**Kick-off: remote vehicle for waste tanks**

A remediation contractor has to empty underground tanks of radioactive sludge and scrap. Nobody can enter them. The contractor needs a tethered, hydraulic, tracked vehicle with a plow blade and a manipulator arm, driven from a control room by video. We'll build two a year. This is a premium product: a vehicle stuck in a tank costs far more than the vehicle, so reliability and recovery come before price.

**Access**
- The only way in and out is a vertical riser of 610 mm (24 in) bore. The vehicle hangs from the tether's wire rope.
- It weighs no more than 500 kg, for the contractor's hoist.

**Work**
- The blade sweeps at least 1.3 m.
- The vehicle drives at 0.25 m/s or more, and pushes until its tracks slip.
- The arm reaches at least 1.7 m from its slewing axis and handles 109 kg at full reach, to any side it can turn to, without tipping the vehicle.
- The gripper takes objects up to 80 mm across and holds the full payload when they are greasy.

**Supply, fixed by the contractor's surface plant**
- Mineral oil at 207 bar, 30 l/min, with one return line.
- 24 V at 5 A, one RS-485 pair and two video pairs.

**Environment and safety**
- The vehicle works in wet, abrasive sludge and is hosed down afterwards. Sludge must stay out of bearings, valves and electrics.
- If the supply fails, the arm must not drop its load.
- A dead vehicle must still come out through the same riser, with nobody going in.

The contractor's own mechanics will service it, in gloves, so parts that wear should come off without taking the whole vehicle apart. With two units a year there is no budget for dedicated tooling. Processes, suppliers and layout are open.

# The design

## Too wide for the hole, too narrow for the load

The riser and the arm pull against each other. A payload of 109 kg weighs 1,069 N. Held 1.93 m to the side of a rigid vehicle with tracks 0.25 m from the middle, it tips with (1.93 − 0.25) × 109 = 183 kg·m, against at most 454 × 0.25 = 114 kg·m from the vehicle. It falls over, so the vehicle has to widen inside the tank.

Telescoping cross tubes are one way. The track centres must move from 353 to 1,320 mm apart, and no tube lying across the riser can be longer than its bore. That takes several sliding stages, all in sludge.

I choose four equal links of 570 mm in a six-sided frame. Two run from a rear block to the tracks, two from the tracks to a block behind the plow. They swing 58° between wide and shut, and need only rotary joints, with no long slides to jam.

## Turning the frame

Each link is a 50.8 x 76.2 mm S355 tube with a 4.76 wall. Arm and payload tilt the base with about 2.85 kN·m. If one link took all of it, its 22,400 mm³ section would see 127 MPa.

The wide end of each link is a fork round a bought vane actuator. Hanging and opening is the hard case, because it lifts tracks and plow: 9.81 × 0.57 × sin 58° × (205 + 75 + 2 × 45 kg, estimated) ≈ 1,800 N·m. The four actuators give 2,200.

A flow divider with four pistons on one rod feeds them equal oil. One gear pair at the rear keeps the arm square to the tracks, and another under the front forks keeps the plow square.

The small end of each link turns on plain bushes, which sludge would wear. So an O-ring of 2 mm lies round each bush's flange, in the gap of 1.6 beside the link. At an estimated 0.3 N per mm of ring, all eight take 8 × 116 × 0.3 × 0.0185 = 5 N·m from the frame.

## Tracks that slip before they stall

A 160 cc wheel motor sits inside each sprocket. At 300 N·m and 105 mm to the track's cords it pulls 2.86 kN, so the pair gives 5.7 kN. Vehicle and payload weigh 5.5 kN, so the tracks slip first at any friction coefficient up to 1. At 160°/s the speed is 0.29 m/s.

Aluminium side plates of 9.53 mm carry the idlers, the rollers, the lift actuator and an oil-filled valve box. The motor rides on a carriage that two screws jack rearward for tension. The rollers have plain bores, so an O-ring near each end, squeezed from 3 mm to 2.4, keeps sludge off the axle.

## A blade that closes like a book

A one-piece 1.3 m blade can't pass the riser, so two wings share a 30 mm hinge pin and fold forward 88° each. Bent 6.35 mm steel makes them.

A fixed tie behind each wing would be simple, but folding the frame moves its ends from 878 to 1,069 mm apart with the wings straight. Each tie is therefore a cylinder, bottomed when the blade is straight, so plowing loads it solid. Its 12.75 kN on a 134.5 mm lever starts the wing closing with 1,715 N·m. Opening on the shortest lever, 450 N·m remain. A rubber ring on each side of a rod end, 3.5 mm thick in a gap of 3, keeps sludge out of its ball.

The lift actuators give 1,800 N·m together; blade, push frame and front links need about 480.

## The arm, joint by joint

- **Base and elbow** need 240° and 270°, more than a cylinder on a crank gives. Single-vane drives do it directly: 20.7 MPa × 72 × (102² − 52²) / 8 = 1,430 N·m, about 1,300 after friction. The elbow needs 1,069 N × 0.95 m plus some 210 for its own weight, about 1,220. On a 10° slope the base needs about 500.
- **Shoulder** needs 120° and more torque, so a 45 mm cylinder suits it. Stretched out, 32.9 kN on 111 mm gives 3,650 N·m, rated 3,300, against about 2,620. Lip seals in its eyes keep sludge off the pins.
- **Wrist pitch and yaw** use a smaller vane drive, 630 N·m. Pitch needs about 530 and yaw about 350 for the payload.
- **Roll** is a bought gerotor motor of 170 N·m, which holds the payload 159 mm off the roll axis.
- **Jaw:** a 57 mm piston pulls with 38 kN. Shut, each finger gets 19 × 16.7 / 69.7 = 4.55 kN before pivot friction and about 4.1 after it, so a friction coefficient of 0.13 holds the payload.

A hollow kingpost with a bush in each of two steel decks takes the tilting moment. The bushes are 118 mm apart, so each sees about 24 kN, or 16 MPa on the 80 mm one and 22 MPa on the 60 mm one.

Most of the arm is titanium grade 2, because weight out there costs payload. Cheeks that take a rotor's hexagon, and the jaw head, are 42CrMo4, which has far more yield.

## Making two a year

No moulds, castings or forgings. Plates are cut by laser or plasma, blocks milled, round parts turned. Links, push frame and wings are welded, and most holes that must line up are reamed or bored after welding. Shims take up what welding leaves in each fork, and dowels carry the torque.

Bought parts include tracks, motors, frame actuators, cylinders, valves, resolvers, bearings, cameras and lamps.

## Hoses, leads and a lost supply

Valves sit near what they drive: three in each track unit, three in the upper arm, four in the forearm. From the tether, each pack then needs only pressure, return and one lead. A clip on each rear link makes the hoses fold with it. The arm's hoses slide through a lined guide over the turret.

Lamps, cameras, boards and valve coils draw about 96 W of the 120 available. Driving while base, shoulder and elbow move takes about 21 l/min.

When pressure fails, lock valves shut and hold arm and frame, while float valves free the struts. A raised blade freed like them would fall, and could crush a mechanic's foot. So the lift's valve lets it sink through 0.5 mm orifices. At 207 bar the lift would give 2,300 N·m without friction, so the blade's 480 put 480 / 2,300 × 207 = 43 bar on the oil. About 12 cm³/s then pass, and the blade comes down at 6°/s.

For work underneath, an axle stand comes with each vehicle; it isn't in the model yet. With the blade raised 20°, it goes under the push frame's lower beam from the side, before the supply is cut. There the beam is 330 mm up and slopes 11°, so its push meets the floor at most 330 × tan 11° = 64 mm from the stand's middle, and a foot 200 mm wide doesn't tip.

For recovery the vehicle is hung up and a hand pump puts 30 bar on the return line. At 20 bar that opens bypasses so the arm sinks, and at 25 bar the frame's valve, which lets the pump drive the frame shut with 2,600 × 30 / 207 = 380 N·m. The frame needs this, because its weight gives no closing torque at the end of the swing.

## Assembly and service

Valve packs are tested first, then each track unit is built up from its inner plate. The rear links go between the decks, the track units into their forks, then front links, plow and struts. The arm is built outward from the kingpost. Hoses, bleeding and a hanging balance check come last.

A valve lid comes off without disturbing the motor hoses, and a track opens at one pin. The fold actuators' dowels have pull threads.

## Check against the brief

- **610 mm riser:** met on paper at 592 mm. The track lugs and the sight gauges' bolts lie 295 to 296 mm from the centre. That leaves 9 mm a side, so a trial pipe must prove it with hoses fitted.
- **500 kg:** met, 454 kg.
- **Blade 1.3 m:** met, 1,514 mm overall and about 1,400 along the lower edge, inside its rounded corners.
- **0.25 m/s, push to slip:** met, 0.29 m/s and 5.7 kN.
- **Reach 1.7 m:** met, 1,934 mm.
- **109 kg at full reach:** not shown. The elbow has only 6% in hand, on estimated friction and weight. Before release the forearm must be weighed and the drive's torque measured; if they fall short, the drive needs a longer chamber. With the upper arm in its last 10° of rise and the forearm level, the shoulder's lever shrinks to 46.5 mm. About 1,380 N·m then faces 1,400 or more, so the full payload isn't promised there. That stays open: the contractor must say whether he needs it, which would take a larger ram.
- **No tipping:** met. Open, the sideways load tips with 133 kg·m and the arm's weight takes another 80 from the vehicle's 322. Slewed to 120°, load and arm hang out behind the tracks and tip with about 150 kg·m, against an estimated 250.
- **80 mm objects:** met, 100 mm. **Greasy grip:** not shown. It needs a friction coefficient of 0.13, and greased steel may give only 0.1. Unless a test shows that the fingers' grooves bite, they need hooked inserts.
- **Oil and power:** met for the combination above, with 21 of 30 l/min and 96 of 120 W. **Signals:** met, one bus and two cameras on the pairs supplied.
- **Sludge kept out:** missed at the plain bearings of kingpost, shoulder, jaw and blade hinge, which have no seals; to be tested at the sealed bearings, valves and electrics. Before release, those four need lip seals or O-rings, packed with grease, which the model doesn't have; room and friction have to be worked out. No ring can seal the jaw's sliding pins, which run in open slots: they stay a miss, and spare cranks and a spare rod come with each vehicle.
- **Hosing, load holding and service in gloves:** to be tested.
- **Wearing parts off singly:** met for tracks and valves; for the track units' wheels, the vane drives' seals and all bushes the steps must be worked out.
- **Radiation:** not shown. The contractor must state the dose, and boards, cameras, seals and PTFE linings be chosen for it.
- **Dead recovery:** not shown, because the wings must shut before the frame, as told below. Also, an arm that merely hangs isn't stowed between the struts, and its wrist camera probably stands outside the bore. That clearance must be worked out, and a means added to draw the arm in.
- **Cost:** not costed.

Two weaknesses remain. The open lower channel of the upper arm twists elastically under slewing; its angle and stress have to be calculated, and the channel stiffened if they are too high. And with the blade down, the wings must pass 80° before the frame passes 50°, or the struts rub the tracks. A dead vehicle can't be steered through that order, so the frame's valve holds the frame open until the return line reaches 25 bar. Until then the hanging frame puts 1,800 / 2,600 × 207 = 143 bar on the oil, under the reliefs' 210. A hanging wing's weight helps to shut it, and at 25 bar its strut adds 314 mm² × 2.5 N/mm² × 129 mm = 101 N·m, so the wings should be shut by then. A trial on a hung vehicle without supply must prove it.

design.py (build123d, millimetres) builds the pieces and their assembly, and ends with product, the parts list, where each made piece names the folder of its shop programs. Its other words: bodies: what moves as one, the first standing still; joins: how the copies of a body hold; joints: a tree, each at 0 in the pose drawn; stops: copies that meet at the end of a range; loops: pins that close a linkage; couples: gears, screws, belts and cables; rolls: how it runs on the floor; cables: drawn only; order: each copy with the way it comes from, and how far; show: about six seconds of the product at work; along: threaded on before the wire is fixed; yearly: how many are made in a year; spec: the ratings, loads, sizes and flows of such a product; drives: what moves each axis; tools: tool points with their payload; tolerances: datums, sizes and fits that matter, by piece. Part 1 of 6:

FILE: design.py
"""A tethered hydraulic tank vehicle with a folding frame, a two-wing plow and a six-axis arm."""

from collections import namedtuple
from contextlib import contextmanager
from math import acos, atan2, cos, degrees, hypot, pi, radians, sin, tan

from build123d import *


# x is forward from the plow's lift axis, y to the left, z up.
RIGHT, LEFT = -1, 1
SIDE = {RIGHT: "right", LEFT: "left"}
UP, DOWN, PX, NX, PY, NY = (0, 0, 1), (0, 0, -1), (1, 0, 0), (-1, 0, 0), (0, 1, 0), (0, -1, 0)
ON, UNDER = (Align.CENTER, Align.CENTER, Align.MIN), (Align.CENTER, Align.CENTER, Align.MAX)

# Stock plate
T3, T5, T6, T8, T10, T13, T16, T19, T25, T32 = 3.04, 4.76, 6.35, 7.94, 9.53, 12.7, 15.88, 19.05, 25.4, 31.75
CORNER = 10  # inside corners that the large end mill leaves
RUN = 0.05  # play of a running fit, off the shaft
TIGHT, EASY = 0.03, 0.02  # a dowel's hole is so much smaller where it is pressed in, and larger where it slips in

# Threads and screw heads; M14 and M16 are the fine threads of hose fittings (ISO 8434-1) and cable glands
PITCH = {2.5: 0.45, 3: 0.5, 4: 0.7, 5: 0.8, 6: 1, 8: 1.25, 10: 1.5, 12: 1.75, 14: 1.5, 16: 1.5}
TAP_DRILL = {2.5: 2.05, 3: 2.5, 4: 3.3, 5: 4.2, 6: 5, 8: 6.8, 10: 8.5, 12: 10.2, 14: 12.5, 16: 14.5}
PORT_PITCH = {6: 1, 8: 1, 10: 1, 12: 1.5, 14: 1.5}  # oil ports, ISO 9974-1; the rotors' M6 takes a bonded seal
STUD_COLLARS, STUD_LENGTHS = {6: 11, 8: 11.9, 10: 13.9, 12: 16.9, 14: 18.9}, {6: 6, 8: 8, 10: 8, 12: 12, 14: 12}  # stud ends, ISO 9974-2
CLEAR = {3: 3.4, 4: 4.5, 5: 5.5, 6: 6.6, 8: 9, 10: 11, 12: 13.5}
SINK = {4: 7.6, 5: 9.5, 6: 11, 8: 14, 10: 17, 12: 20}
HEADS = {  # across, high, key
    "Cap": {2.5: (4.5, 2.5, 2), 3: (5.5, 3, 2.5), 4: (7, 4, 3), 5: (8.5, 5, 4), 6: (10, 6, 5), 8: (13, 8, 6), 10: (16, 10, 8), 12: (18, 12, 10)},
    "Button": {4: (7.6, 2.2, 2.5), 5: (9.5, 2.75, 3), 6: (10.5, 3.3, 4), 8: (14, 4.4, 5), 10: (17.5, 5.5, 6)},
    "Low": {6: (10, 4, 4), 8: (13, 5, 5)},
}
PORT, GLAND, JACK_HEAD = 14, 16, 6.4
PORT_DEEP = STUD_LENGTHS[PORT] + 2
LOCK_WASHER = (10.7, 21, 2.5)  # a wedge-locking pair for M10, wide for aluminium
DOWEL, DOWEL_IN, PULL_THREAD = 12, 15, (6, 10)  # pull dowels locate what carries torque; their blind holes; the thread that draws them out
DIAMOND_LAND, DIAMOND_PLAY, DIAMOND_ANGLE = 2.5, 0.03, 30  # a diamond pin's head bears on two lands, so that holes up to 0.12 off their distance take it

LIFT, LEAN, FOREARM_DIP, WRIST_RISE, WRIST_YAW, WRIST_ROLL = 4, 76, 21.5, 12, -10, -30

# Folding frame; stowed, the vehicle passes a 610 mm (24 in) riser
AXIS_Z = 145  # sprockets, links and the lift axis
LINK, SPLAY, PIVOT_Y = 570, 58, 55
LINK_DX, LINK_DY = LINK * cos(radians(SPLAY)), LINK * sin(radians(SPLAY))
REAR_FOLD_X, HUB_PIVOT_X = -595, 20
REAR_PIVOT_X, FRONT_FOLD_X, OUTER_PIVOT_Y = REAR_FOLD_X - LINK_DX, HUB_PIVOT_X + LINK_DX, PIVOT_Y + LINK_DY
TUBE_W, TUBE_H, TUBE_WALL = 50.8, 76.2, 4.76
EYE_R, EYE_L, TUBE_END = 32, 45, LINK - 56
SHAFT_HALF, SHIM_T = 66, 0.46  # the fold actuator's shaft; shims are picked from the stock sheets to suit each welded fork
YOKE_ROOT, YOKE_FULL, YOKE_END, YOKE_GAP, YOKE_LUG_R = LINK - 168, LINK - 118, LINK - 45, SHAFT_HALF + SHIM_T, 42
YOKE_HALF, YOKE_BLEND = YOKE_GAP + T19, 60
FOLD_D, FOLD_HALF, FOLD_FOOT, FOLD_FLANGE = 100, 64, 60, 60
FOLD_FOOT_HOLES, FOLD_FOOT_DOWELS = [(x, z) for x in (-22, 22) for z in (-40, 40)], [(0, -42), (0, 42)]
FOLD_PORT_ANGLE, FOLD_HOSE_BEND = 55, 35  # the front actuators' ports look inward from astern, between the two barrels, where no yoke passes
FOLD_PORT_Z, FOLD_LEAD_Z = {RIGHT: (135, 157), LEFT: (113,)}, {RIGHT: 178, LEFT: 194}  # staggered, so that their elbows pass each other
FOLD_SHAFT_R, YOKE_DOWEL, YOKE_BORE = 20, (10, 30), 18
DIVIDER, DIVIDER_X, DIVIDER_Z, DIVIDER_SCREW_X = (200, 60, 52), -188, 146, (-90, 90)
PIN, BUSH_OD, BUSH_FLANGE, BUSH_L, BUSH_WALL, KEEPER_T = 25, 28, 35, 21.5, 1.5, 3
EYE_HALF = TUBE_H / 2 + BUSH_WALL + 0.1  # to the faces of a clevis
LINK_CORD = 2  # an O-ring round each bush's flange seals the gap between eye and clevis
GEAR_MODULE, GEAR_TEETH, GEAR_BACKLASH, GEAR_T = 5, 22, 0.3, T19  # keeps the arm square to the tracks
GEAR_PHASE, GEAR_SCREW_R, GEAR_DOWEL = 90 / GEAR_TEETH, 25, (8, 30)  # a quarter pitch on each link makes the two mesh
YOKE_GEAR_T, YOKE_GEAR_BORE, YOKE_GEAR_SCREW_R, YOKE_GEAR_DOWEL_R = T25, 25, 33, 31  # a like pair under the front yokes keeps the plow square
HORN_X, HORN_BASE, HORN_TOP = 106, (82, 245), (88, 128)
HORN_Y, HORN_Z = 22, TUBE_H / 2 + T10  # each horn stands outboard of its link, so that the stowed wrist sinks between the struts
HORN_FOOT, HORN_FOOT_AT = (192, 60), (169, 16)  # the plate that carries it there
HUB_D, HUB_T, HUB_GAP, HUB_LUG, HUB_PILOT = 140, 19, 2, 57, 3
HUB_SCREW_R, HUB_SCREW_ANGLES = 40, [a + b for a in (0, 180) for b in (-44, -22, 0, 22, 44)]

# Track unit
GAP = 104  # between the side plates
INNER_FACE = GAP / 2 + T10
TRACK_Y = OUTER_PIVOT_Y + FOLD_FOOT + INNER_FACE
BELT_T, CARCASS_T, CARCASS_W, BELT_W, LUGS, CORD = 45, 17, 88, 146, 48, 5
LUG_BACK, LUG_TAPER, TRACK_PIN, TRACK_PIN_LUG = 22, 20, 8, 36  # the lugs' ends stand back from the side plates
RIDGE_Y, RIDGE_W, RIDGE_H, WINDOW = 16, 8, 9, (31, 22)
SPROCKET_X, SPROCKET_R, SPROCKET_TEETH, TOOTH_R = -955, AXIS_Z - BELT_T, 10, 114
IDLER_R, IDLER_W = 45, 86
IDLERS = [(215, BELT_T + IDLER_R), (368, AXIS_Z + SPROCKET_R - IDLER_R)]
ROLLER_R = 25
ROLLERS = [(-510 + 140 * k, BELT_T + ROLLER_R) for k in range(4)]
AXLE_D, IDLER_AXLE_D, BEARING_RACE, BEARING_OD, BEARING_W = 17, 20, 28.6, 47, 14  # bearing 6204
SPACER_BORE, SPACER_D, IDLER_SEAL_W = IDLER_AXLE_D + 0.1, 25, 7  # a lip seal outside each bearing runs on its spacer
AXLE_PLATE, AXLE_PLATE_SCREW = (44, 15), 15
MOTOR_D, MOTOR_FLANGE_D, MOTOR_SCREW_R, MOTOR_FOOT_R, RIM_WEB = 128, 165, 74, 33, 11.5
MOTOR_HALF, MOTOR_PORTS, HOSE_RISE = 36, [(0, -26), (-26, 0), (0, 26)], 12
BAR_X, BAR_Z = (-860, -645), 80
BAR_SCREWS = [-848 + 38 * k for k in range(6)]
GUIDE_X, GUIDE_HEAD_X, GUIDE_FLOOR, GUIDE_RELIEF, GUIDE_PLAY = (-835, -545), -625, 20, 0.5, 0.25
GUIDE_SCREWS = [(x, z) for x in (-612, -580) for z in (-72, 72)]
CLAMP_X, CLAMP_Z, TAKE_UP = -690, 56, 12
PLATE_REAR, PLATE_TOP, PLATE_SKIRT = -632, 238, 36
BOX_X, BOX_Z, BOX_L, BOX_H, BOX_WALL = -315, 166, 460, 136, 18
BOX_SCREW_X, BOX_SCREW_Z = (-205, -70, 70, 205), 59
BOX_PACK_X, BOX_BOARD_X, BOX_GLAND_X, BOX_GLAND_Z, BOX_WINDOW = -85, 130, (50, 90), 36, (-68, 62, 48)
COVER_Z, COVER_L, COVER_H, COVER_T, COVER_END, COVER_WALL, GASKET_T, GASKET_GAP = 156, 480, 156, 24, 26, 21.5, 1.5, 1.25
COVER_CORD, WIRE_CORD, CORD_LAND = 3, 2.5, 1.5  # the lids close metal to metal on O-rings, whose grooves lie so far from the opening
BOX_T = GAP - GASKET_GAP
COVER_SCREW_Z = BOX_Z + BOX_SCREW_Z - COVER_Z
COVER_PORTS, COVER_FIX_X, COVER_FIX_SUNK, COVER_FILL_X = (-34, 0, 34), (-138, 138), 9, (-90, 35)
GAUGE_X, GAUGE_SPAN, GAUGE_T, LID_DRAIN = 122, 76, 12, (146, -42)
GAUGE_BOLT, GAUGE_BORE, GAUGE_CROSS = (10, 25), 4, 3  # oil and air reach the glass through its two hollow bolts
GAUGE_BOLTS = [(GAUGE_X, -GAUGE_SPAN / 2), (GAUGE_X, GAUGE_SPAN / 2)]
LIFT_D, LIFT_FLANGE_D, LIFT_SCREW_R = 140, 100, 60
LIFT_SCREW_ANGLES = [a + b for a in (0, 180) for b in (-60, -30, 0, 30, 60)]
CROSS_X, CROSS_SCREWS = 100, (-58, -26, 26, 58)
STRIP_W, STRIP_T, STRIP_SUNK = 20, 10.4, 6.5
STRIPS = {"Wear strip": (440, (-190, 0, 190)), "Skid strip": (200, (-76, 76))}  # length and screws: over the box, and under the carriage
SKID_STRIP_Y = 33
SLIDE, SLIDE_X, SLIDE_Z, SLIDE_SCREWS = (90, 22, 26), -24, 231, (-33, -11, 11, 33)  # carries the top run over the lift actuator

# Rear block and tether termination
BASE_X = -975
DECK_LOW, DECK_HIGH = AXIS_Z - EYE_HALF, AXIS_Z + EYE_HALF + GEAR_T  # the faces between the two decks
DECK_TOP, DECK_UNDER = DECK_HIGH + T19, DECK_LOW - T19
CORE_X, CORE_W, CORE_RELIEF, CORE_REAR_X, CORE_SCREW_Y = (-1065, -985), 110, 72, -1050, 42
TERMINAL_L, TERMINAL_W, TERMINAL_H = 110, 107.6, 94
TERMINAL_Z = (DECK_LOW + DECK_HIGH) / 2
TERMINAL_SCREWS = [(y, z) for y in (-16, 16) for z in (-2, 34)]
TERMINAL_PORT_X, TERMINAL_PORT_Y, TERMINAL_OIL_Z = (-90, -50, -20), 38, 14
WIRE_WALL, WIRE_ROOM, WIRE_Z, WIRE_Y, WIRE_STRIP_X, WIRE_STRIP_SCREW = 10, 35, -30, 16, -74, 24  # the wiring pocket
BAIL_PIVOT = (-70, 31)  # level with the stowed vehicle's centre of mass, so that it hangs plumb
BAIL_L, BAIL_RISE, BAIL_W, BAIL_EYE_R, BAIL_BORE, BAIL_PLAY = 256, 47, 36, 30, 20, 2
CAMERA_D, CAMERA_L, CAMERA_AXIS, CAMERA_FEET, REAR_CAMERA_X = 44, 130, 24.5, 31, -1030

# Plow, as it lies on the floor
PLOW_DIG = 3  # the blade goes so many degrees below the tracks
HINGE_X, FACE, WING, WING_GAP, WING_TRIM = 995, 46, 757, 18, 22
WING_LOW, WING_FLAT, WING_LIP, WING_BEND, WING_R, WING_FOLD = 54, 134, 57, 45, 12, 88
WING_TOP, WING_CORNER_R = 241, (45, 12)
HINGE_PIN, HINGE_BUSH_OD, HINGE_BUSH_L, HINGE_BUSH_WALL = 30, 34, 26, 2
KNUCKLE_R, KNUCKLE_TAIL, KNUCKLE_T = 32, 112, 31
KNUCKLE_Z = WING_LOW + 0.3
# Under each knuckle, and under the top lug: the two lowest flanges bear the wings, and the other gaps leave room for what welding pulls
KNUCKLE_GAPS = [HINGE_BUSH_WALL + 0.1, HINGE_BUSH_WALL + 0.1, 1.4, HINGE_BUSH_WALL + 1.4, HINGE_BUSH_WALL + 1.4]
KNUCKLE_FEET = [KNUCKLE_Z + sum(KNUCKLE_GAPS[: k + 1]) + k * KNUCKLE_T for k in range(5)]
ROOT_RIBS, ROOT_RIB_DEEP, ROOT_RIB_TOP, ROOT_RIB_Z = (50, 102), 46, 12, (190, 120)  # behind the knuckles
HINGE_LUG_R, HINGE_LUG_W, HINGE_LUG_L, HINGE_LUG_T = 25, 30, 72, T19
HINGE_LUG_BORE = HINGE_PIN + 0.2  # what the welding jig holds; set screws take up the play
HINGE_LUG_Z = (KNUCKLE_Z - HINGE_LUG_T, KNUCKLE_FEET[-1])
FRONT_BLOCK = (184, 146)
BEAM, BEAM_WALL, BEAM_Z, BRACE_Z, POST_W, POST_Z = 38.1, 6.35, 198, (136, 56), 44.45, (30, 224)  # the tubes' heavy wall bears one strut's sideways push
BEAM_X = (FRONT_FOLD_X + FOLD_FOOT + T25, HINGE_X - HINGE_LUG_L - T19)
STRUT_Z, STRUT_AT, STRUT_D, STRUT_ROD, STRUT_STROKE, STRUT_THREAD = 270, (-72, 168), 38, 20, 480, 32  # the struts lie low, to pass the riser
BALL_BORE, BALL_D, BALL_W, ROD_END_D, ROD_END_W, ROD_END_H, ROD_END_THREAD = 16, 28.58, 21, 38, 15, 64, 28  # rod end M16, ISO 12240-4
STRUT_NECK = ROD_END_H + BALL_BORE / 2  # with its lock nut
STUD_D, STUD_L, STUD_COLLAR, STRUT_POST_R = 20, 25, (32, 3), 18
ROD_END_RING = (25, 32, (BALL_W - ROD_END_W) / 2)  # a rubber ring on each side of a rod end, as it lies squeezed
STUD_Z = STRUT_Z - BALL_W / 2 - STUD_COLLAR[1]
STRUT_REAR = Vector(HUB_PIVOT_X, OUTER_PIVOT_Y, STRUT_Z) + Vector(HORN_X, HORN_Y).rotate(Axis.Z, -SPLAY)
STRUT_FRONT = Vector(HINGE_X + STRUT_AT[0], STRUT_AT[1], STRUT_Z)
STRUT_RUN = STRUT_FRONT - STRUT_REAR
STRUT_L, STRUT_HEADING = STRUT_RUN.length, degrees(atan2(STRUT_RUN.Y, STRUT_RUN.X))

# Vane drives: the large one turns base and elbow, the small one wrist pitch and yaw; the vane meets the abutment 'stop' degrees each way
Vane = namedtuple("Vane", "name outside bore barrel flange spigot hub journal bush cord recess face_ring thrust thrust_seat vane tip stop dowel_at screw screw_r hexagon shoulder end gallery port")
LARGE = Vane("Large", 136, 102, 104, 11.2, 16, 52, 45, 14, 3, 76, 92, (80, 89), 1.2, 16, 5, 137, (40.5, 9), 8, 59, 35, 63.5, 76, 10, 4)
SMALL = Vane("Small", 100, 75, 88, 9.7, 13, 36, 30, 11, 2.5, 50, 53, (64, 72), 1.23, 14, 9, 93, (26, 9), 6, 43, 24, 54, 63, 6, 25)
CAP_SCREWS, VANE_DOWEL, DOWEL_DEPTH, DOWEL_PLAY, GALLERY_D, VANE_FILLET = 16, 8, 10, 0.03, 5, 9.8
SEAL_T, SEAL_SLOT, VANE_SEAL_W, VANE_SLOT_W, ABUTMENT_SEAL_W, ABUTMENT_SLOT_W = 3, 2.6, 5.6, 7.5, 3.7, 5
HUB_RING_T, HUB_RING_SEAT, HUB_RING_LAP = 2, 1.65, 2  # a flat ring in each cap seals the hub's end, and laps over vane seal and abutment seal
CORNER_RING_T, CORNER_REBATE = 2.51, (2.85, 2.1)  # a square ring on each spigot's end fills the chamber's corner, so that no oil gets round vane or abutment; its rebate, long and deep
CORNER_RINGS = {LARGE: (154, 94.92), SMALL: (148, 69.52)}  # size by AS568, and bore
FACE_CORD, FACE_GROOVE, FACE_GAP = 3, 2.1, 0.3  # the ring that keeps sludge from the resolver
THRUST_T, END_PLAY, ROTOR_PORT = 1.5, 0.1, 6  # a washer in each cap leaves the rotor 0.03 of play, so that the vane's ends never touch
ROOT_PORT_SUNK, ROOT_SPOT_D, ROOT_SPOT_AT = 9, 6.35, 21.5  # the oil ports at the vane's root, from its end; the large rotors' spot faces, and how far they lie from the gallery
RESOLVER_T, LEAD_HOLE, LEAD_SUNK, ENTRY_L, ENTRY_ANGLE = 5, 3.2, 4.6, 2.5, 15

# Arm base: the turret stands on a kingpost that runs in both decks
POST_UPPER, POST_WAIST, POST_LOWER, POST_BORE, POST_FLANGE, POST_PILOT = 80, 68, 60, 43, 14, 3
POST_BUSH_WALL, POST_BUSH_L, CLIP_T, CLIP_GROOVE, CLIP_EDGE = 2.5, 21, 2, (57, 2.15), 4.5  # circlip DIN 471, 60 x 2
BASE_SHOULDER, SOCKET_D, SOCKET_L = 59, 54, 36  # the base rotor is held by a socket and a quill through the kingpost
QUILL_D, QUILL_PLAY, QUILL_END = 40, 0.1, 22  # a hexagon is milled on each end
SPIGOT_H, SPIGOT_ROOM, SPIGOT_SCREW_X, SPIGOT_DOWEL_R, SPIGOT_DOWEL = 30, (84, 10), 35, 55, (10, 32)
TURRET_Z = DECK_TOP + POST_BUSH_WALL + POST_FLANGE + LARGE.flange + LARGE.barrel / 2
LID_H, LID_SEAL = 16, (62, 8)
ARM_HALF, SHOULDER_FLANGE = 54, 2  # half the width inside the upper arm
PAD_HALF, PAD_X, PAD_RELIEF = ARM_HALF - SHOULDER_FLANGE - 0.1 - T19, 150, 25
PAD_SCREWS, PAD_DOWELS = [(108, 38), (136, 38), (80, -12), (108, -12)], [(80, 38), (136, -12)]
PAD_DOWEL, PAD_DOWEL_DEPTH = (16, 40), 21
SHOULDER, RAM_FOOT = (140, 115), (190, 15)  # from the turret's middle
SHOULDER_PIN, RAM_PIN, SHOULDER_R, SHOULDER_SET = 30, 20, 40, 20

# Upper arm: x along it, z toward its back
ELBOW, RAM_HEAD, ARM_BACK, ARM_TOP, CHEEK_ANGLE = (829, -161), (410, -25), 30, 755, 46
ARM_FRONT = [(45, -70), (687, -93)]
BACK_X, BACK_SCREWS, BACK_DOWELS, BACK_DOWEL = 70, [100 + 52.5 * k for k in range(13)], (126, 389), (4, 12)
FRONT_X, FRONT_COVER_SCREWS = (400, 735), [480 + 80 * k for k in range(4)]
ARM_BOX_X, ARM_BOX_DEEP, ARM_BOX_WALL, ARM_BOX_END, PACK_ROOM, PACK_FLOOR = 440, 117, 20, 12, 78, 10
ARM_BOX_DOWELS = [(476, 8), (476, -50)]
ARM_BOX_SCREWS, ARM_PACK_X, ARM_BOARD_X, ARM_CABLE_HOLE = [(455, -30), (455, -68), (590, -68)], 546, 691, (610, 8)
GUARD_X, GUARD_W, GUARD_H, GUARD_SCREW_Z = (60, 560), 40, 16, -3
GUARD_SCREWS = [80 + 115 * k for k in range(5)]
CHEEK_SCREWS, CHEEK_CABLE_X, CHEEK_HOSE_X = [(a, b) for a in (-200, -178, -156) for b in (-30, 30)], -178, -90
CHEEK_DOWELS, WAY_D = [(CHEEK_CABLE_X, s * 50) for s in (-1, 1)], 24  # the ways for leads and hoses pass a plug or a hose end
ELBOW_COVER_R, ELBOW_COVER_H, ELBOW_COVER_W, ELBOW_CHANNEL, ELBOW_COVER_SCREWS = 48, 18, 40, 30, [(0, 37), (0, -37), (-200, 0)]
ELBOW_SWING, ELBOW_CLOCK = 135, 2  # the barrel is clocked so that the vane stops the forearm short of the upper arm
RAM_BORE, RAM_D, RAM_ROD, RAM_BARREL = 45, 54, 22, 285
CAP_D, CAP_H, CAP_SCREW_R, CAP_SUNK, CAP_THREAD = 80, 17, 34, 6, 6.2  # the threads are blind where a thrust washer runs behind them
CAP_NOTCH, CAP_GROMMET_T, CAP_HOSE = (22, 9), 6, 4  # the notch is open below, so that the cap goes on over its hoses

# Forearm and wrist
FOREARM, FOREARM_HALF, FOREARM_TAPER, FOREARM_WALL = 500, 57, 2.2, 13
FOREARM_ROOM, FOREARM_PACK_X, FOREARM_BOARD_X, FOREARM_CABLE_HOLE = (92, 424), 184, 362, (385, 20)
FOREARM_SCREW_X = [110 + 74 * k for k in range(5)]
SKID_X, SKID_W, SKID_FLATS, SKID_BEND, SKID_R, SKID_SCREWS = 215, 64, (44, 35, 111), 30, 5, [(16, -20), (16, 20)]
YAW, YAW_BACK = 125, 70
YAW_SCREWS = [(x, z) for x in (-58, -30) for z in (-22, 0, 22)]
WRIST_X, WRIST_T, WRIST_SCREW_Y = 72, 24, (-40, -22, 22, 40)
ROLL_X = WRIST_X + WRIST_T
HOUSING_D, HOUSING_L, HOUSING_SCREW_R, HOUSING_SCREW_ANGLES = 114, 65, 52.5, (30, 150, 210, 330)
ROLL_BORE, ROLL_RACE, ROLL_OD, ROLL_W, ROLL_SEAT = 80, 88, 96, 8, 44  # the roll bearing
ROLL_MOTOR_L, ROLL_MOTOR_SCREW_R, ROLL_HEX, COUPLING_T, COUPLING_SCREW_R = 33, 37, 24, 10, 25
COUPLING_DOWEL = (8, 16)  # two carry the roll's torque from the coupling to the nose
UNION_D, UNION_RING, UNION_L, UNION_Y, NOSE_CROSS_Z = 8, 5.5, 7, 6.5, 11.5  # the motor's shaft plugs into the nose with two spigots for the jaw's oil
NOSE_X, NOSE_D, NOSE_L, NOSE_SEAL, NOSE_SCREW_R = ROLL_X + ROLL_SEAT, 110, 50, 85, 48
NOSE_SEAL_W = 6
NOSE_SCREW_ANGLES = [a + b for a in (0, 180) for b in (-60, -30, 0, 30, 60)]
PISTON_D, PISTON_L, PISTON_PLAY, JAW_ROD, JAW_FEED_R = 57, 14, 0.15, 25, 34
PISTON_PILOT, PISTON_THREAD, PISTON_RELIEF, WEAR_RING = (17, 5), (16, 14), (13.6, 4), (1.55, 4)  # the piston's own stud holds it to the rod; guide ring ISO 10766
JAW_GLAND_T, JAW_GLAND_PILOT, JAW_GLAND_NECK, JAW_GLAND_CORD, WIPER = 6.5, 4, 37, 2.5, (32, 4)  # a bronze gland guides, seals and wipes the rod
HEAD_X, HEAD_T, JAW_X, JAW_HALF, JAW_PIN, CRANK_PIN, JAW_PIN_L = NOSE_X + NOSE_L, 14, 222, 14, 8, 12, 45
JAW_PIVOT, JAW_SPREAD, JAW_LINK, JAW_LEVER, JAW_OPEN, JAW_SHUT, JAW_LINK_R, CRANK_BOSS_R = 29, 19, 70, 18, 39, -5, 7, 10.5
JAW_MID = (JAW_OPEN + JAW_SHUT) / 2
JAW_STROKE = 2 * JAW_LEVER * sin(radians(JAW_OPEN - JAW_MID))
FINGER_L, FINGER_W, FINGER_FACE, GRIP_X = 88, 60, JAW_PIVOT + JAW_LINK * sin(radians(JAW_SHUT)), 325
SERRATION, SERRATION_X = (3.2, 1.2), (17, 23, *range(50, 86, 6))  # grooves across the gripping faces
LAMP_D, LAMP_L, LAMP_AT, LAMP_TILT, LAMP_AXIS, LAMP_SCREW = 45, 70, (150, 82), 15, 23, 12
BRIDGE_AT, BRIDGE_TILT, BRIDGE_W, BRIDGE_SCREW, LAMP_PLATE_SCREW = (92, 76), 12, 44, 13, 10

ELBOW_GROMMET_L = 4
PENETRATOR, PENETRATOR_HEAD, ANGLED_PLUG = (18, 20), (22, 9), (19, 11, 20)  # the plug: across, high, and to the end of its neck

# A clip on each rear link grips its hoses, and the arm's slide through a wide one over the turret; so all stay inside the riser's bore
Clip = namedtuple("Clip", "bore band screw lining")
HOSE_CLIPS = {"Right hose clip": Clip(32, 12, 5, "CR rubber"), "Left hose clip": Clip(36, 12, 5, "CR rubber"), "Turret hose guide": Clip(30, 15, 6, "PTFE")}
HOSE_CLIP_WALL, HOSE_CLIP_TAB, HOSE_CLIP_REACH = 2, 1.6, 14  # band and lining; the band's two ends; from the bore to the screw
LINK_CLIP_X, CLIP_POST_AT = 170, (30, 29)
CLIP_POST_H, CLIP_POST_FLATS, CLIP_POST_STUD, CLIP_SCREW_L = 50, 10, 9, 10

# Valve packs: each manifold is bedded on its floor in flange sealant, and its fittings come through that floor
Manifold = namedtuple("Manifold", "name count ends width high gallery feeds screw_x screw_y")
ARM_MANIFOLD = Manifold("Manifold 3", 3, (-89, 89), 56, 32, 14, (-72, 72), (-44, 44), 22)
FOREARM_MANIFOLD = Manifold("Manifold 4", 4, (-87, 111), 56, 32, 14, (94,), (-66, 66), 22)
TRACK_MANIFOLD = Manifold("Track manifold", 3, (-78, 116), 80, 40, 20, (), (-68, 100), 30)
STATION, VALVE, VALVE_PORT, VALVE_SCREW, SANDWICH_H, LOCK_VALVE_W = 44, (34, 36, 32), 10, (12, 13), 14, 54
GALLERY_Y, VALVE_BORE, VALVE_BODY, STANDOFF = 12, 4.2, 18, 35
TRACK_FEEDS, ACCUMULATOR_AT, MOTOR_FEED_Y, MOTOR_FEED_Z = [(-56, -GALLERY_Y), (-36, GALLERY_Y)], (96, -GALLERY_Y), 30, 4.5
WORK_PORT, FEED_PORT, GALLERY_PORT = 8, 10, 12
BOARD, BOARD_T = (100, 56), 1.6
BOARD_HOLES = [(x, y) for x in (-44, 44) for y in (-16, 16)]
BOARD_IN, BOARD_OUT, BOARD_LAMPS = (-44, 0), (43, 0), [(41, s * 23.7) for s in (-1, 1)]  # its plugs
BOARD_VALVES, BOARD_SENSORS = [(x, 23.5) for x in (-27, -9, 9, 27)], [(x, -23) for x in (-25.5, -8.5, 8.5, 25.5)]


# ---------------------------------------------------------------- features


def facing(point, way):
    """A place at the point, with its z along the way."""
    return Plane(point, PX if way[2] else (-way[1], way[0], 0), way).location


def level(z, spots):
    return [(x, y, z) for x, y in spots]


def beside(s, y, spots):
    return [(x, s * y, z) for x, z in spots]


def polar(r, angle):
    return (r * cos(radians(angle)), r * sin(radians(angle)))


def ring(r, count, start=0):
    return [polar(r, start + 360 * k / count) for k in range(count)]


def turn(spot, angle, about=(0, 0)):
    """A spot of a frame that stands at 'about' and is turned by the angle."""
    c, s = polar(1, angle)
    return (about[0] + spot[0] * c - spot[1] * s, about[1] + spot[0] * s + spot[1] * c)


def mirrored(spots):
    """An outline from its upper half."""
    return [*spots, *[(x, -y) for x, y in reversed(spots) if y]]


def drill(points, d, depth, way=UP):
    """Plain holes into the face that looks along the way."""
    with Locations(*[facing(p, way) for p in points]):
        Cylinder(d / 2, depth, align=UNDER, mode=Mode.SUBTRACT)


def tap(points, d, depth, way=UP):
    """Blind threads, with room for the tap below them."""
    drill(points, d, depth, way)
    drill(points, TAP_DRILL[d], depth + 2 * PITCH[d], way)


def oil_port(points, d, depth, drilled, way=UP):
    """Fine threads for fittings; the tap's drill goes on so far."""
    drill(points, d, depth, way)
    drill(points, d - PORT_PITCH[d], drilled, way)


def counterbore(points, d, sunk, depth, way=UP):
    drill(points, CLEAR[d], depth, way)
    drill(points, SINK[d], sunk, way)


def drill_point(points, d, angle, way=UP):
    """The cone at the end of a blind hole, where it breaks into another."""
    with Locations(*[facing(p, way) for p in points]):
        Cone(0, d / 2, d / 2 / tan(radians(angle / 2)), align=UNDER, mode=Mode.SUBTRACT)


def lead_in(points, d, size, way=UP):
    with Locations(*[facing(p, way) for p in points]):
        Cone(d / 2, d / 2 + size, size, align=UNDER, mode=Mode.SUBTRACT)


def bar_between(a, b, width):
    SlotCenterPoint(((a[0] + b[0]) / 2, (a[1] + b[1]) / 2), b, width)


def round_corners(sketch, spots, r):
    """Rounds the corner nearest to each spot."""
    fillet([sketch.vertices().sort_by_distance((*spot, 0))[0] for spot in spots], r)


def eased(corners):
    """A turned outline (r, z); a third number chamfers that corner."""
    out = []
    for before, corner, after in zip([corners[-1], *corners], corners, [*corners[1:], corners[0]]):
        if len(corner) == 2:
            out.append(corner)
            continue
        for other in (before, after):
            share = corner[2] / hypot(other[0] - corner[0], other[1] - corner[1])
            out.append((corner[0] + (other[0] - corner[0]) * share, corner[1] + (other[1] - corner[1]) * share))
    return out


def half_section(corners):
    with BuildSketch(Plane.XZ) as section:
        Polygon(*eased(corners), align=None)
    return section.sketch


def face_groove(z, bore, width, depth):
    """For an O-ring, in a face that looks up."""
    with BuildSketch(Plane.XY.offset(z)) as groove_outline:
        Circle(bore / 2 + width)
        Circle(bore / 2, mode=Mode.SUBTRACT)
    extrude(groove_outline.sketch, -depth, mode=Mode.SUBTRACT)


def cord_path(length, width, cord):
    """Length, width and corner radius of the middle of an O-ring that lies round an opening."""
    out = CORD_LAND + groove(cord)[0] / 2
    return length + 2 * out, width + 2 * out, CORNER + out


def cord_groove(face, length, width, cord):
    """Round the opening that has its middle at the face's origin."""
    (wide, deep), (x, y, r) = groove(cord), cord_path(length, width, cord)
    with BuildSketch(face) as groove_outline:
        RectangleRounded(x + wide, y + wide, r + wide / 2)
        RectangleRounded(x - wide, y - wide, r - wide / 2, mode=Mode.SUBTRACT)
    extrude(groove_outline.sketch, -deep, mode=Mode.SUBTRACT)


def bent_section(flats, angles, t, r):
    """The edge of a bent strip that starts at the origin along x; a positive angle folds up."""
    here, heading, sides = (0, 0), 0, ([], [])
    for flat, angle in zip(flats, [*angles, 0]):
        for side, lift in zip(sides, (0, t)):
            side.append(Edge.make_line(turn((0, lift), heading, here), turn((flat, lift), heading, here)))
        here = turn((flat, 0), heading, here)
        if angle:
            reach = r + t if angle > 0 else -r
            centre = turn((0, reach), heading, here)
            for side, lift in zip(sides, (0, t)):
                side.append(Edge.make_three_point_arc(*[turn((0, lift - reach), heading + angle * k / 2, centre) for k in range(3)]))
            heading += angle
            here = turn((0, -reach), heading, centre)
    ends = [Edge.make_line((0, 0), (0, t)), Edge.make_line(here, turn((0, t), heading, here))]
    return Face(Wire([*sides[0], *sides[1], *ends]))


def stations(m):
    return [(k - (m.count - 1) / 2) * STATION for k in range(m.count)]


def work_ports(m):
    """Two under each valve; those of the track motor are on top."""
    return [(x + s * VALVE_PORT, 0) for x in stations(m)[m is TRACK_MANIFOLD :] for s in (-1, 1)]


def feed_ports(m):
    return [(x, s * GALLERY_Y) for x in m.feeds for s in (-1, 1)]


def manifold_screws(m):
    return [(x, s * m.screw_y) for x in m.screw_x for s in (-1, 1)]


def pierce_floor(m, pack_x, board_x, z):
    """Holes in a floor whose inner face is at z: for a manifold's fittings and screws, and for a board's standoffs."""
    holes = [(work_ports(m), 12.5), (feed_ports(m) or TRACK_FEEDS, 17 if m.feeds else 21), (manifold_screws(m), CLEAR[6])]
    for spots, d in holes:
        drill([(pack_x + x, y, z) for x, y in spots], d, PACK_FLOOR)
    drill([(board_x + x, y, z) for x, y in BOARD_HOLES], 3, PACK_FLOOR)


# ---------------------------------------------------------------- track unit

BOX_SCREWS = [(x, z) for x in BOX_SCREW_X for z in (-BOX_SCREW_Z, BOX_SCREW_Z)]
COVER_SCREWS = [(x, z) for x in BOX_SCREW_X for z in (-COVER_SCREW_Z, COVER_SCREW_Z)]
COVER_FIXES = [(x, z) for x in COVER_FIX_X for z in (-COVER_SCREW_Z, COVER_SCREW_Z)]
CABLE_ENTRIES = [(BOX_X + x, BOX_Z + BOX_GLAND_Z) for x in BOX_GLAND_X]  # supply and bus; sensors
AXLE_PLATE_SCREWS = [(x, z + s * AXLE_PLATE_SCREW) for x, z in IDLERS for s in (-1, 1)]
# Screws that both side plates have: carriage guide, cross block, rollers
PLATE_SCREWS = [(x, AXIS_Z + z) for x, z in GUIDE_SCREWS] + [(CROSS_X, AXIS_Z + z) for z in CROSS_SCREWS] + ROLLERS
LIFT_SCREWS = [turn((LIFT_SCREW_R, 0), a, (0, AXIS_Z)) for a in LIFT_SCREW_ANGLES]


def side_plate_outline():
    skirt = [(PLATE_REAR, PLATE_SKIRT), (-60, PLATE_SKIRT), (-60, 52), (205, 52), (245, 66), (338, 142), (384, 186), (384, 214), (348, 258)]
    notch = [(185, 252), (174, 180), (116, 180), (116, PLATE_TOP)]
    with BuildSketch() as outline:
        Polygon(*skirt, *notch, (PLATE_REAR, PLATE_TOP), align=None)
        fillet(outline.vertices(), 5)
    return outline.sketch


def make_outer_plate():
    with BuildPart() as plate:
        extrude(side_plate_outline(), T10)
        with BuildSketch():  # opens the valve box to its cover
            with Locations((BOX_X, BOX_Z)):
                RectangleRounded(BOX_L - 2 * BOX_WALL, BOX_H - 2 * BOX_WALL - 8, CORNER)
        extrude(amount=T10, mode=Mode.SUBTRACT)
        drill(level(T10, PLATE_SCREWS + IDLERS + LIFT_SCREWS + [(BOX_X + x, BOX_Z + z) for x, z in BOX_SCREWS]), CLEAR[8], T10)
        drill([(BOX_X + x, COVER_Z - COVER_SCREW_Z, T10) for x in BOX_SCREW_X], 8, T10)
        drill([(BOX_X + x, COVER_Z + z, T10) for x, z in COVER_FIXES], 6, T10)
        drill([(SLIDE_X + x, SLIDE_Z, T10) for x in SLIDE_SCREWS], CLEAR[5], T10)
        drill(level(T10, AXLE_PLATE_SCREWS), 4, T10)
    return plate.part


def make_inner_plate():
    pack_x, (x0, x1, high) = BOX_X + BOX_PACK_X, BOX_WINDOW
    with BuildPart() as plate:
        extrude(side_plate_outline(), T10)
        with BuildSketch():  # for the manifold's fittings
            with Locations((pack_x + (x0 + x1) / 2, BOX_Z)):
                RectangleRounded(x1 - x0, high, 6)
        extrude(amount=T10, mode=Mode.SUBTRACT)
        drill([(0, AXIS_Z, T10)], LIFT_FLANGE_D + 2, T10)
        drill(level(T10, PLATE_SCREWS + IDLERS + [(BOX_X + x, BOX_Z + z) for x, z in BOX_SCREWS]), CLEAR[8], T10)
        drill([(REAR_FOLD_X + x, AXIS_Z + z, T10) for x, z in FOLD_FOOT_HOLES], CLEAR[10], T10)
        drill([(REAR_FOLD_X + x, AXIS_Z + z, T10) for x, z in FOLD_FOOT_DOWELS], DOWEL + EASY, T10)
        drill([(pack_x + x, BOX_Z + z, T10) for x, z in manifold_screws(TRACK_MANIFOLD)], CLEAR[6], T10)
        drill([(DIVIDER_X + x, DIVIDER_Z, T10) for x in DIVIDER_SCREW_X], 6, T10)
        drill(level(T10, AXLE_PLATE_SCREWS), 4, T10)
        drill(level(T10, CABLE_ENTRIES), GLAND, T10)
    return plate.part


def make_axle_plate():
    """Spreads the load of an idler's screw over the side plate."""
    with BuildPart() as plate:
        with BuildSketch():
            SlotOverall(*AXLE_PLATE, rotation=90)
        extrude(amount=T3)
        drill([(0, 0, T3)], CLEAR[8], T3)
        drill([(0, s * AXLE_PLATE_SCREW, T3) for s in (-1, 1)], CLEAR[4], T3)
    return plate.part


def make_idler_guard():
    """Keeps sludge out of the nose; both idler axles pass through it."""
    (x0, z0), (x1, z1) = IDLERS
    with BuildPart() as guard:
        with BuildSketch() as outline:
            corners = [(x0 - 40, z1 + 40), (x0 - 40, 56), (x0 + 42, 48), (x0 + 92, 86)]
            Polygon(*corners, (x1 - 20, z1 - 40), (x1, z1 + 40), align=None)
            with Locations((x1, z1)):
                Circle(IDLER_R + 14)
            round_corners(outline, corners, 8)
        extrude(amount=T6)
        drill(level(T6, IDLERS), IDLER_AXLE_D + 0.2, T6)
    return guard.part


def make_motor_plate():
    r, front = SPROCKET_R - 2, BAR_X[1] - SPROCKET_X
    with BuildPart() as plate:
        with BuildSketch() as outline:
            ears = [(front, r + 15), (front - 42, r + 15), (front - 42, r), (125, r), (105, r + 14), (60, r + 14), (40, r)]
            Polygon((0, -r), (front, -r), *ears, (0, r), align=None)
            Circle(r)
            round_corners(outline, [(front, -r), *ears], 5)
            with Locations(*[(CLAMP_X - SPROCKET_X, z) for z in (-CLAMP_Z, CLAMP_Z)]):
                SlotCenterToCenter(2 * TAKE_UP, CLEAR[8], mode=Mode.SUBTRACT)
        extrude(amount=T10)
        drill([(x - SPROCKET_X, z, T10) for x in BAR_SCREWS for z in (-BAR_Z, BAR_Z)], CLEAR[8], T10)
        drill(level(T10, ring(MOTOR_FOOT_R, 4, 45)), CLEAR[8], T10)
        drill(level(T10, MOTOR_PORTS), 24, T10)
    return plate.part


def make_carriage_bar():
    with BuildPart() as bar:
        with Locations((sum(BAR_X) / 2, 0, 0)):
            Box(BAR_X[1] - BAR_X[0], GAP, T19)
        for s in (-1, 1):
            tap([(x, s * GAP / 2, 0) for x in BAR_SCREWS], 8, 18, (0, s, 0))
        tap([(sum(BAR_X) / 2 + x, s * SKID_STRIP_Y, -T19 / 2) for x in STRIPS["Skid strip"][1] for s in (-1, 1)], 5, 11, DOWN)
    return bar.part


def make_carriage_guide():
    """The motor carriage slides on its tongue; its head carries the fold actuator"""
    tongue, head = BAR_Z - T19 / 2 - GUIDE_PLAY, BAR_Z + T19 / 2
    with BuildPart() as guide:
        with BuildSketch() as outline:
            Polygon(*mirrored([(GUIDE_X[1], head), (GUIDE_HEAD_X, head), (GUIDE_HEAD_X, tongue - 12), (GUIDE_HEAD_X - 20, tongue - 12), (GUIDE_HEAD_X - 20, tongue), (GUIDE_X[0], tongue)]), align=None)
            round_corners(outline, [(x, s * (tongue - 12)) for x in (GUIDE_HEAD_X, GUIDE_HEAD_X - 20) for s in (-1, 1)], 9.8)
            with Locations((-740, 0)):
                RectangleRounded(160, 84, 20, mode=Mode.SUBTRACT)
        extrude(amount=GAP)
        with BuildSketch(Plane.XY.offset(GAP)):
            with Locations((REAR_FOLD_X, 0)):
                RectangleRounded(68, 104, CORNER)
        extrude(amount=GUIDE_FLOOR - GAP, mode=Mode.SUBTRACT)
        drill([(REAR_FOLD_X + x, z, GUIDE_FLOOR) for x, z in FOLD_FOOT_HOLES], CLEAR[10], GUIDE_FLOOR)
        drill([(REAR_FOLD_X + x, z, GUIDE_FLOOR) for x, z in FOLD_FOOT_DOWELS], DOWEL - TIGHT, GUIDE_FLOOR)
        with Locations((PLATE_REAR, 0, 0)):  # the inner motor plate runs clear; the outer one is clamped
            Box(PLATE_REAR - GUIDE_X[0], 2 * head, GUIDE_RELIEF, align=(Align.MAX, Align.CENTER, Align.MIN), mode=Mode.SUBTRACT)
        tap(level(GAP, GUIDE_SCREWS + [(CLAMP_X, -CLAMP_Z), (CLAMP_X, CLAMP_Z)]), 8, 18)
        tap(level(0, GUIDE_SCREWS), 8, 18, DOWN)
        tap([(GUIDE_HEAD_X, z, GAP / 2) for z in (-BAR_Z, BAR_Z)], 10, 41, NX)
    return guide.part


def make_valve_box():
    """Its floor is bedded on the inner plate in flange sealant; its rim has a gasket"""
    with BuildPart() as box:
        Box(BOX_L, BOX_H, BOX_T, align=ON)
        with BuildSketch(Plane.XY.offset(BOX_T)):
            RectangleRounded(BOX_L - 2 * BOX_WALL, BOX_H - 2 * BOX_WALL, CORNER)
        extrude(amount=PACK_FLOOR - BOX_T, mode=Mode.SUBTRACT)
        tap(level(BOX_T, BOX_SCREWS), 8, 18)
        tap(level(0, BOX_SCREWS), 8, 18, DOWN)
        pierce_floor(TRACK_MANIFOLD, BOX_PACK_X, BOX_BOARD_X, PACK_FLOOR)
        for s in (-1, 1):  # either face may be the top
            drill([(x, s * BOX_GLAND_Z, PACK_FLOOR) for x in BOX_GLAND_X], 13, PACK_FLOOR)
            tap([(x, s * BOX_H / 2, GAP / 2) for x in STRIPS["Wear strip"][1]], 5, 11, (0, s, 0))
    return box.part


COVER_OPENING = (COVER_L - 2 * COVER_END, COVER_H - 2 * COVER_WALL)


def make_valve_cover():
    """A frame that stays on the outer plate with the motor's hoses in its end; the lid comes off alone."""
    with BuildPart() as cover:
        with BuildSketch():
            RectangleRounded(COVER_L, COVER_H, 6)
            RectangleRounded(*COVER_OPENING, CORNER, mode=Mode.SUBTRACT)
        extrude(amount=COVER_T)
        cord_groove(Plane.XY.offset(COVER_T), *COVER_OPENING, COVER_CORD)
        drill(level(COVER_T, COVER_SCREWS), CLEAR[8], COVER_T)
        counterbore(level(COVER_T, COVER_FIXES), 6, COVER_FIX_SUNK, COVER_T)
        drill([(-COVER_L / 2, z, HOSE_RISE) for z in COVER_PORTS], PORT, COVER_END, NX)
        for s in (-1, 1):  # to fill and vent the box from above, and to drain it
            drill([(x, s * COVER_H / 2, COVER_T / 2) for x in COVER_FILL_X], 6, COVER_WALL, (0, s, 0))
    return cover.part


def make_valve_lid():
    with BuildPart() as lid:
        with BuildSketch():
            RectangleRounded(COVER_L, COVER_H, 6)
        extrude(amount=T6)
        drill(level(T6, COVER_SCREWS), CLEAR[8], T6)
        drill(level(T6, GAUGE_BOLTS), CLEAR[10], T6)
        drill(level(T6, [LID_DRAIN]), 6, T6)
    return lid.part

def make_gasket(length, height, screws):
    with BuildPart() as gasket:
        with BuildSketch():
            RectangleRounded(length, height, 6)
            RectangleRounded(length - 2 * BOX_WALL, height - 2 * BOX_WALL, CORNER, mode=Mode.SUBTRACT)
            with Locations(*screws):
                Circle(CLEAR[8] / 2, mode=Mode.SUBTRACT)
        extrude(amount=GASKET_T)
    return gasket.part


def make_cross_block():
    with BuildPart() as block:
        Box(2 * (CROSS_SCREWS[-1] + 12), GAP, T25)
        for s in (-1, 1):
            tap([(z, s * GAP / 2, 0) for z in CROSS_SCREWS], 8, 18, (0, s, 0))
    return block.part


def make_strip(name):
    length, screws = STRIPS[name]
    with BuildPart() as strip:
        with BuildSketch():
            SlotOverall(length, STRIP_W)
        extrude(amount=STRIP_T)
        counterbore([(x, 0, STRIP_T) for x in screws], 5, STRIP_SUNK, STRIP_T)
    return strip.part


def make_track_slide():
    """Its screws lie on y = 0, and z = 0 is against the outer plate."""
    length, high, wide = SLIDE
    top = BOX_Z + BOX_H / 2 + STRIP_T - SLIDE_Z
    with BuildPart() as slide:
        with BuildSketch() as outline:
            with Locations((0, top - high / 2)):
                Rectangle(length, high)
            round_corners(outline, [(s * length / 2, top) for s in (-1, 1)], 10)
        extrude(amount=wide)
        tap([(x, 0, 0) for x in SLIDE_SCREWS], 5, 18, DOWN)
    return slide.part


def make_sprocket_ring():
    root = SPROCKET_R
    with BuildPart() as sprocket:
        with BuildSketch() as outline:
            Circle(root)
            with PolarLocations(0, SPROCKET_TEETH):
                Polygon(*mirrored([(TOOTH_R, 5), (root - 5, 12)]), align=None)
            fillet([v for v in outline.vertices() if hypot(v.X, v.Y) < root + 1], 5)
        extrude(amount=T19)
        drill([(0, 0, T19)], MOTOR_D + 0.2, T19)
        drill(level(T19, ring(MOTOR_SCREW_R, 5)), CLEAR[8], T19)
    return sprocket.part


RIM = [(MOTOR_D / 2 + 0.1, 0, 0.5), (SPROCKET_R - RIDGE_H - 2, 0, 0.5), (SPROCKET_R - RIDGE_H - 2, RIM_WEB), (SPROCKET_R, RIM_WEB, 1),
       (SPROCKET_R, (CARCASS_W - T19) / 2, 1), (MOTOR_FLANGE_D / 2 + 1.5, (CARCASS_W - T19) / 2, 1), (MOTOR_FLANGE_D / 2 + 1.5, RIM_WEB), (MOTOR_D / 2 + 0.1, RIM_WEB, 0.5)]


def make_sprocket_rim():
    with BuildPart() as rim:
        revolve(half_section(RIM), Axis.Z)
        drill(level(RIM_WEB, ring(MOTOR_SCREW_R, 5)), CLEAR[8], RIM_WEB)
    return rim.part


def both_ends(corners):
    """A turned outline that is alike at both ends, from its upper half."""
    return [*corners, *[(r, -z, *rest) for r, z, *rest in reversed(corners)]]


CHANNEL = RIDGE_Y + RIDGE_W / 2 + 2  # wheels are relieved this far for the guide ridges
BEARING_SEAT, BEARING_OUT = BEARING_OD - 0.02, IDLER_W / 2 - IDLER_SEAL_W - 1  # N7; the bearings' outer faces, with room for grease behind the seals
IDLER = both_ends([(IDLER_R - RIDGE_H - 1, CHANNEL), (IDLER_R, CHANNEL), (IDLER_R, IDLER_W / 2, 1), (BEARING_SEAT / 2, IDLER_W / 2, 1),
                   (BEARING_SEAT / 2, BEARING_OUT - BEARING_W), (BEARING_OD / 2 - 3, BEARING_OUT - BEARING_W)])
ROLLER_RING, ROLLER_RING_Z = (16, 3), GAP / 2 - 5  # an O-ring near each end of a roller runs on the axle
ROLLER = both_ends([(ROLLER_R - RIDGE_H - 1, CHANNEL), (ROLLER_R, CHANNEL), (ROLLER_R, GAP / 2 - 0.3, 1), (AXLE_D / 2 + 0.1, GAP / 2 - 0.3, 0.5),
                    *[(AXLE_D / 2 + r, ROLLER_RING_Z + z) for r, z in ((0.1, 2), (2.4, 2), (2.4, -2), (0.1, -2))]])
SPACER_L = GAP / 2 - T6 - BEARING_OUT
SPACER = [(SPACER_BORE / 2, 0), (SPACER_D / 2, 0, 0.5), (SPACER_D / 2, SPACER_L), (SPACER_BORE / 2, SPACER_L)]  # its chamfer leads the seal's lip on
SLEEVE_BORE = IDLER_AXLE_D + 0.5
SLEEVE = both_ends([(SPACER_D / 2, BEARING_OUT - BEARING_W), (SLEEVE_BORE / 2, BEARING_OUT - BEARING_W)])


def axle_outline(d):
    return both_ends([(d / 2, GAP / 2, 0.5), (0, GAP / 2)])


def make_idler():
    with BuildPart() as idler:
        revolve(half_section(IDLER), Axis.Z)
    return idler.part


def make_roller():
    with BuildPart() as roller:
        revolve(half_section(ROLLER), Axis.Z)
    return roller.part


def make_axle(d):
    with BuildPart() as axle:
        revolve(half_section(axle_outline(d)), Axis.Z)
        tap([(0, 0, GAP / 2)], 8, 18)
        tap([(0, 0, -GAP / 2)], 8, 18, DOWN)
    return axle.part


def make_bearing_sleeve():
    with BuildPart() as sleeve:
        revolve(half_section(SLEEVE), Axis.Z)
    return sleeve.part


def make_idler_spacer():
    with BuildPart() as spacer:
        revolve(half_section(SPACER), Axis.Z)
    return spacer.part


# The track runs round three wheels (x, z, radius); it leaves each where its outward normal has the angle given
WHEELS = [(SPROCKET_X, AXIS_Z, SPROCKET_R), *[(x, z, IDLER_R) for x, z in IDLERS]]
LEAVES = [270, 270 + degrees(atan2(IDLERS[1][1] - IDLERS[0][1], IDLERS[1][0] - IDLERS[0][0])), 450]


def track_face(offset):
    """What the track encloses, grown by the offset."""
    edges = []
    for k, (x, z, r) in enumerate(WHEELS):
        a, b, (x2, z2, r2) = LEAVES[k - 1] - 360 * (k == 0), LEAVES[k], WHEELS[(k + 1) % 3]
        edges.append(Edge.make_three_point_arc(*[turn((r + offset, 0), angle, (x, z)) for angle in (a, (a + b) / 2, b)]))
        edges.append(Edge.make_line(turn((r + offset, 0), b, (x, z)), turn((r2 + offset, 0), b, (x2, z2))))
    return Face(Wire(edges))


def track_places(start):
    """Even steps along the cords, counted from behind the sprocket; x of each place points outward."""
    legs = []
    for k, (x, z, r) in enumerate(WHEELS):
        a, b, (x2, z2, r2) = LEAVES[k - 1] - 360 * (k == 0), LEAVES[k], WHEELS[(k + 1) % 3]
        legs.append((radians(b - a) * (r + CORD), (x, z), r, a, b - a, 0))
        run = hypot(x2 - x, z2 - z) if r == r2 else abs(x2 - x)
        legs.append((run, (x, z), r, b, 0, run))
    whole, places = sum(leg[0] for leg in legs), []
    for k in range(LUGS):
        s = (legs[0][0] / 2 + (k + start) * whole / LUGS) % whole
        for length, centre, r, angle, sweep, run in legs:
            if 0 <= s < length:
                heading = angle + sweep * s / length
                places.append(Location(turn((r, run * s / length), heading, centre), heading))
            s -= length
    return places


TRACK_JOINT = track_places(0.5)[TRACK_PIN_LUG] * Pos(CARCASS_T / 2, 0, 0)


def make_track():
    """Its two ends are fingered into each other under one lug, and pinned; it is drawn closed"""
    with BuildPart() as lug:
        with BuildSketch():
            Polygon(*mirrored([(BELT_T, 9), (BELT_T - 5, 13), (CARCASS_T - 1, 17)]), align=None)
        extrude(amount=BELT_W / 2, both=True)
        with BuildSketch(Plane.XZ):
            Polygon(*mirrored([(BELT_T, BELT_W / 2 - LUG_TAPER), (BELT_T - LUG_TAPER, BELT_W / 2), (LUG_BACK, BELT_W / 2), (LUG_BACK, CARCASS_W / 2 + 4), (CARCASS_T - 1, CARCASS_W / 2 - 1)]), align=None)
        extrude(amount=BELT_T, both=True, mode=Mode.INTERSECT)
    with BuildPart() as track:
        extrude(track_face(CARCASS_T) - track_face(0), CARCASS_W / 2, dir=UP, both=True)
        for y in (-RIDGE_Y, RIDGE_Y):
            extrude(Pos(0, 0, y) * (track_face(1) - track_face(-RIDGE_H)), RIDGE_W / 2, dir=UP, both=True)
        with Locations(*track_places(0)):
            Box(2 * CARCASS_T + 2, *WINDOW, mode=Mode.SUBTRACT)
        with Locations(*track_places(0.5)):
            add(lug.part)
        with Locations(TRACK_JOINT):
            Cylinder((TRACK_PIN - 0.3) / 2, CARCASS_W, mode=Mode.SUBTRACT)  # the rubber grips the pin
    return track.part


# ---------------------------------------------------------------- folding frame; a link has its small end at the origin


def make_link_tube():
    with BuildPart() as tube:
        with BuildSketch(Plane.YZ.offset(EYE_L)):
            RectangleRounded(TUBE_W, TUBE_H, 1.5 * TUBE_WALL)
            RectangleRounded(TUBE_W - 2 * TUBE_WALL, TUBE_H - 2 * TUBE_WALL, 0.5 * TUBE_WALL, mode=Mode.SUBTRACT)
        extrude(amount=TUBE_END - EYE_L)
        drill([(LINK_CLIP_X, 0, TUBE_H / 2)], 5, TUBE_WALL)  # a hose clip's screw seals it on a rear link, and the horn's foot on a front one
    return tube.part


def tongue(r, length):
    """Round about the origin, and as wide all the way to x = length."""
    with BuildSketch() as outline:
        Circle(r)
        Rectangle(length, 2 * r, align=(Align.MIN, Align.CENTER))
    return outline.sketch


GEAR_SCREWS, GEAR_DOWELS = ring(GEAR_SCREW_R, 3, 60), ring(GEAR_SCREW_R, 3)
YOKE_SCREWS, YOKE_DOWELS = [polar(FOLD_SHAFT_R, a) for a in (60, 120, 240, 300)], ring(FOLD_SHAFT_R, 2)
YOKE_GEAR_SCREWS, YOKE_GEAR_DOWELS = [polar(YOKE_GEAR_SCREW_R, a) for a in (30, 150, 210, 330)], ring(YOKE_GEAR_DOWEL_R, 2, 90)


def make_link_eye(geared=False):
    with BuildPart() as eye:
        extrude(tongue(EYE_R, EYE_L), TUBE_H / 2, both=True)
        drill([(0, 0, TUBE_H / 2)], BUSH_OD, TUBE_H)
        for s in (-1, 1):
            lead_in([(0, 0, s * TUBE_H / 2)], BUSH_OD, 1, (0, 0, s))
        if geared:
            tap(level(TUBE_H / 2, GEAR_SCREWS), 6, 14)
            drill(level(TUBE_H / 2, GEAR_DOWELS), GEAR_DOWEL[0] - TIGHT, GEAR_DOWEL[1] / 2)
            drill([(0, -EYE_R, 0)], 6, EYE_R, NY)  # grease goes in between the bushes
    return eye.part


def make_yoke_cheek():
    with BuildPart() as cheek:
        with BuildSketch() as outline:
            Polygon(*mirrored([(YOKE_END, YOKE_HALF), (YOKE_FULL, YOKE_HALF), (YOKE_ROOT, TUBE_H / 2), (YOKE_ROOT - YOKE_BLEND / 2, TUBE_H / 2)]), align=None)
            round_corners(outline, mirrored([(YOKE_ROOT, TUBE_H / 2)]), YOKE_BLEND)
        extrude(amount=T6)
    return cheek.part


YOKE_SLOPE = degrees(atan2(YOKE_HALF - TUBE_H / 2, YOKE_FULL - YOKE_ROOT))


def make_yoke_web():
    """Closes the slope between the cheeks against sludge."""
    with BuildPart() as web:
        with Locations((5.5, 0, 0)):
            Box(hypot(YOKE_HALF - TUBE_H / 2, YOKE_FULL - YOKE_ROOT) - 6, TUBE_W, T5, align=(Align.MIN, Align.CENTER, Align.MAX))
    return web.part


def make_yoke_lug(geared=False):
    with BuildPart() as lug:
        with BuildSketch() as outline:
            Circle(YOKE_LUG_R)
            Rectangle(LINK - YOKE_FULL - 3, TUBE_W, align=(Align.MAX, Align.CENTER))
            round_corners(outline, [(-YOKE_LUG_R, s * TUBE_W / 2) for s in (-1, 1)], CORNER)
        extrude(amount=T19)
        counterbore(level(T19, YOKE_SCREWS), 8, 8.5, T19)
        drill(level(T19, YOKE_DOWELS), YOKE_DOWEL[0] - TIGHT, T19)
        drill([(0, 0, T19)], YOKE_BORE, T19)  # for a hose to the port in the actuator's shaft
        if geared:
            drill(level(T19, YOKE_GEAR_SCREWS), 8, T19)
            drill(level(T19, YOKE_GEAR_DOWELS), DOWEL - TIGHT, T19)
    return lug.part


def make_yoke_shim():
    with BuildPart() as shim:
        Cylinder(FOLD_FLANGE / 2, SHIM_T, align=ON)
        drill(level(SHIM_T, YOKE_SCREWS + YOKE_DOWELS), CLEAR[10], SHIM_T)
        drill([(0, 0, SHIM_T)], YOKE_BORE, SHIM_T)
    return shim.part
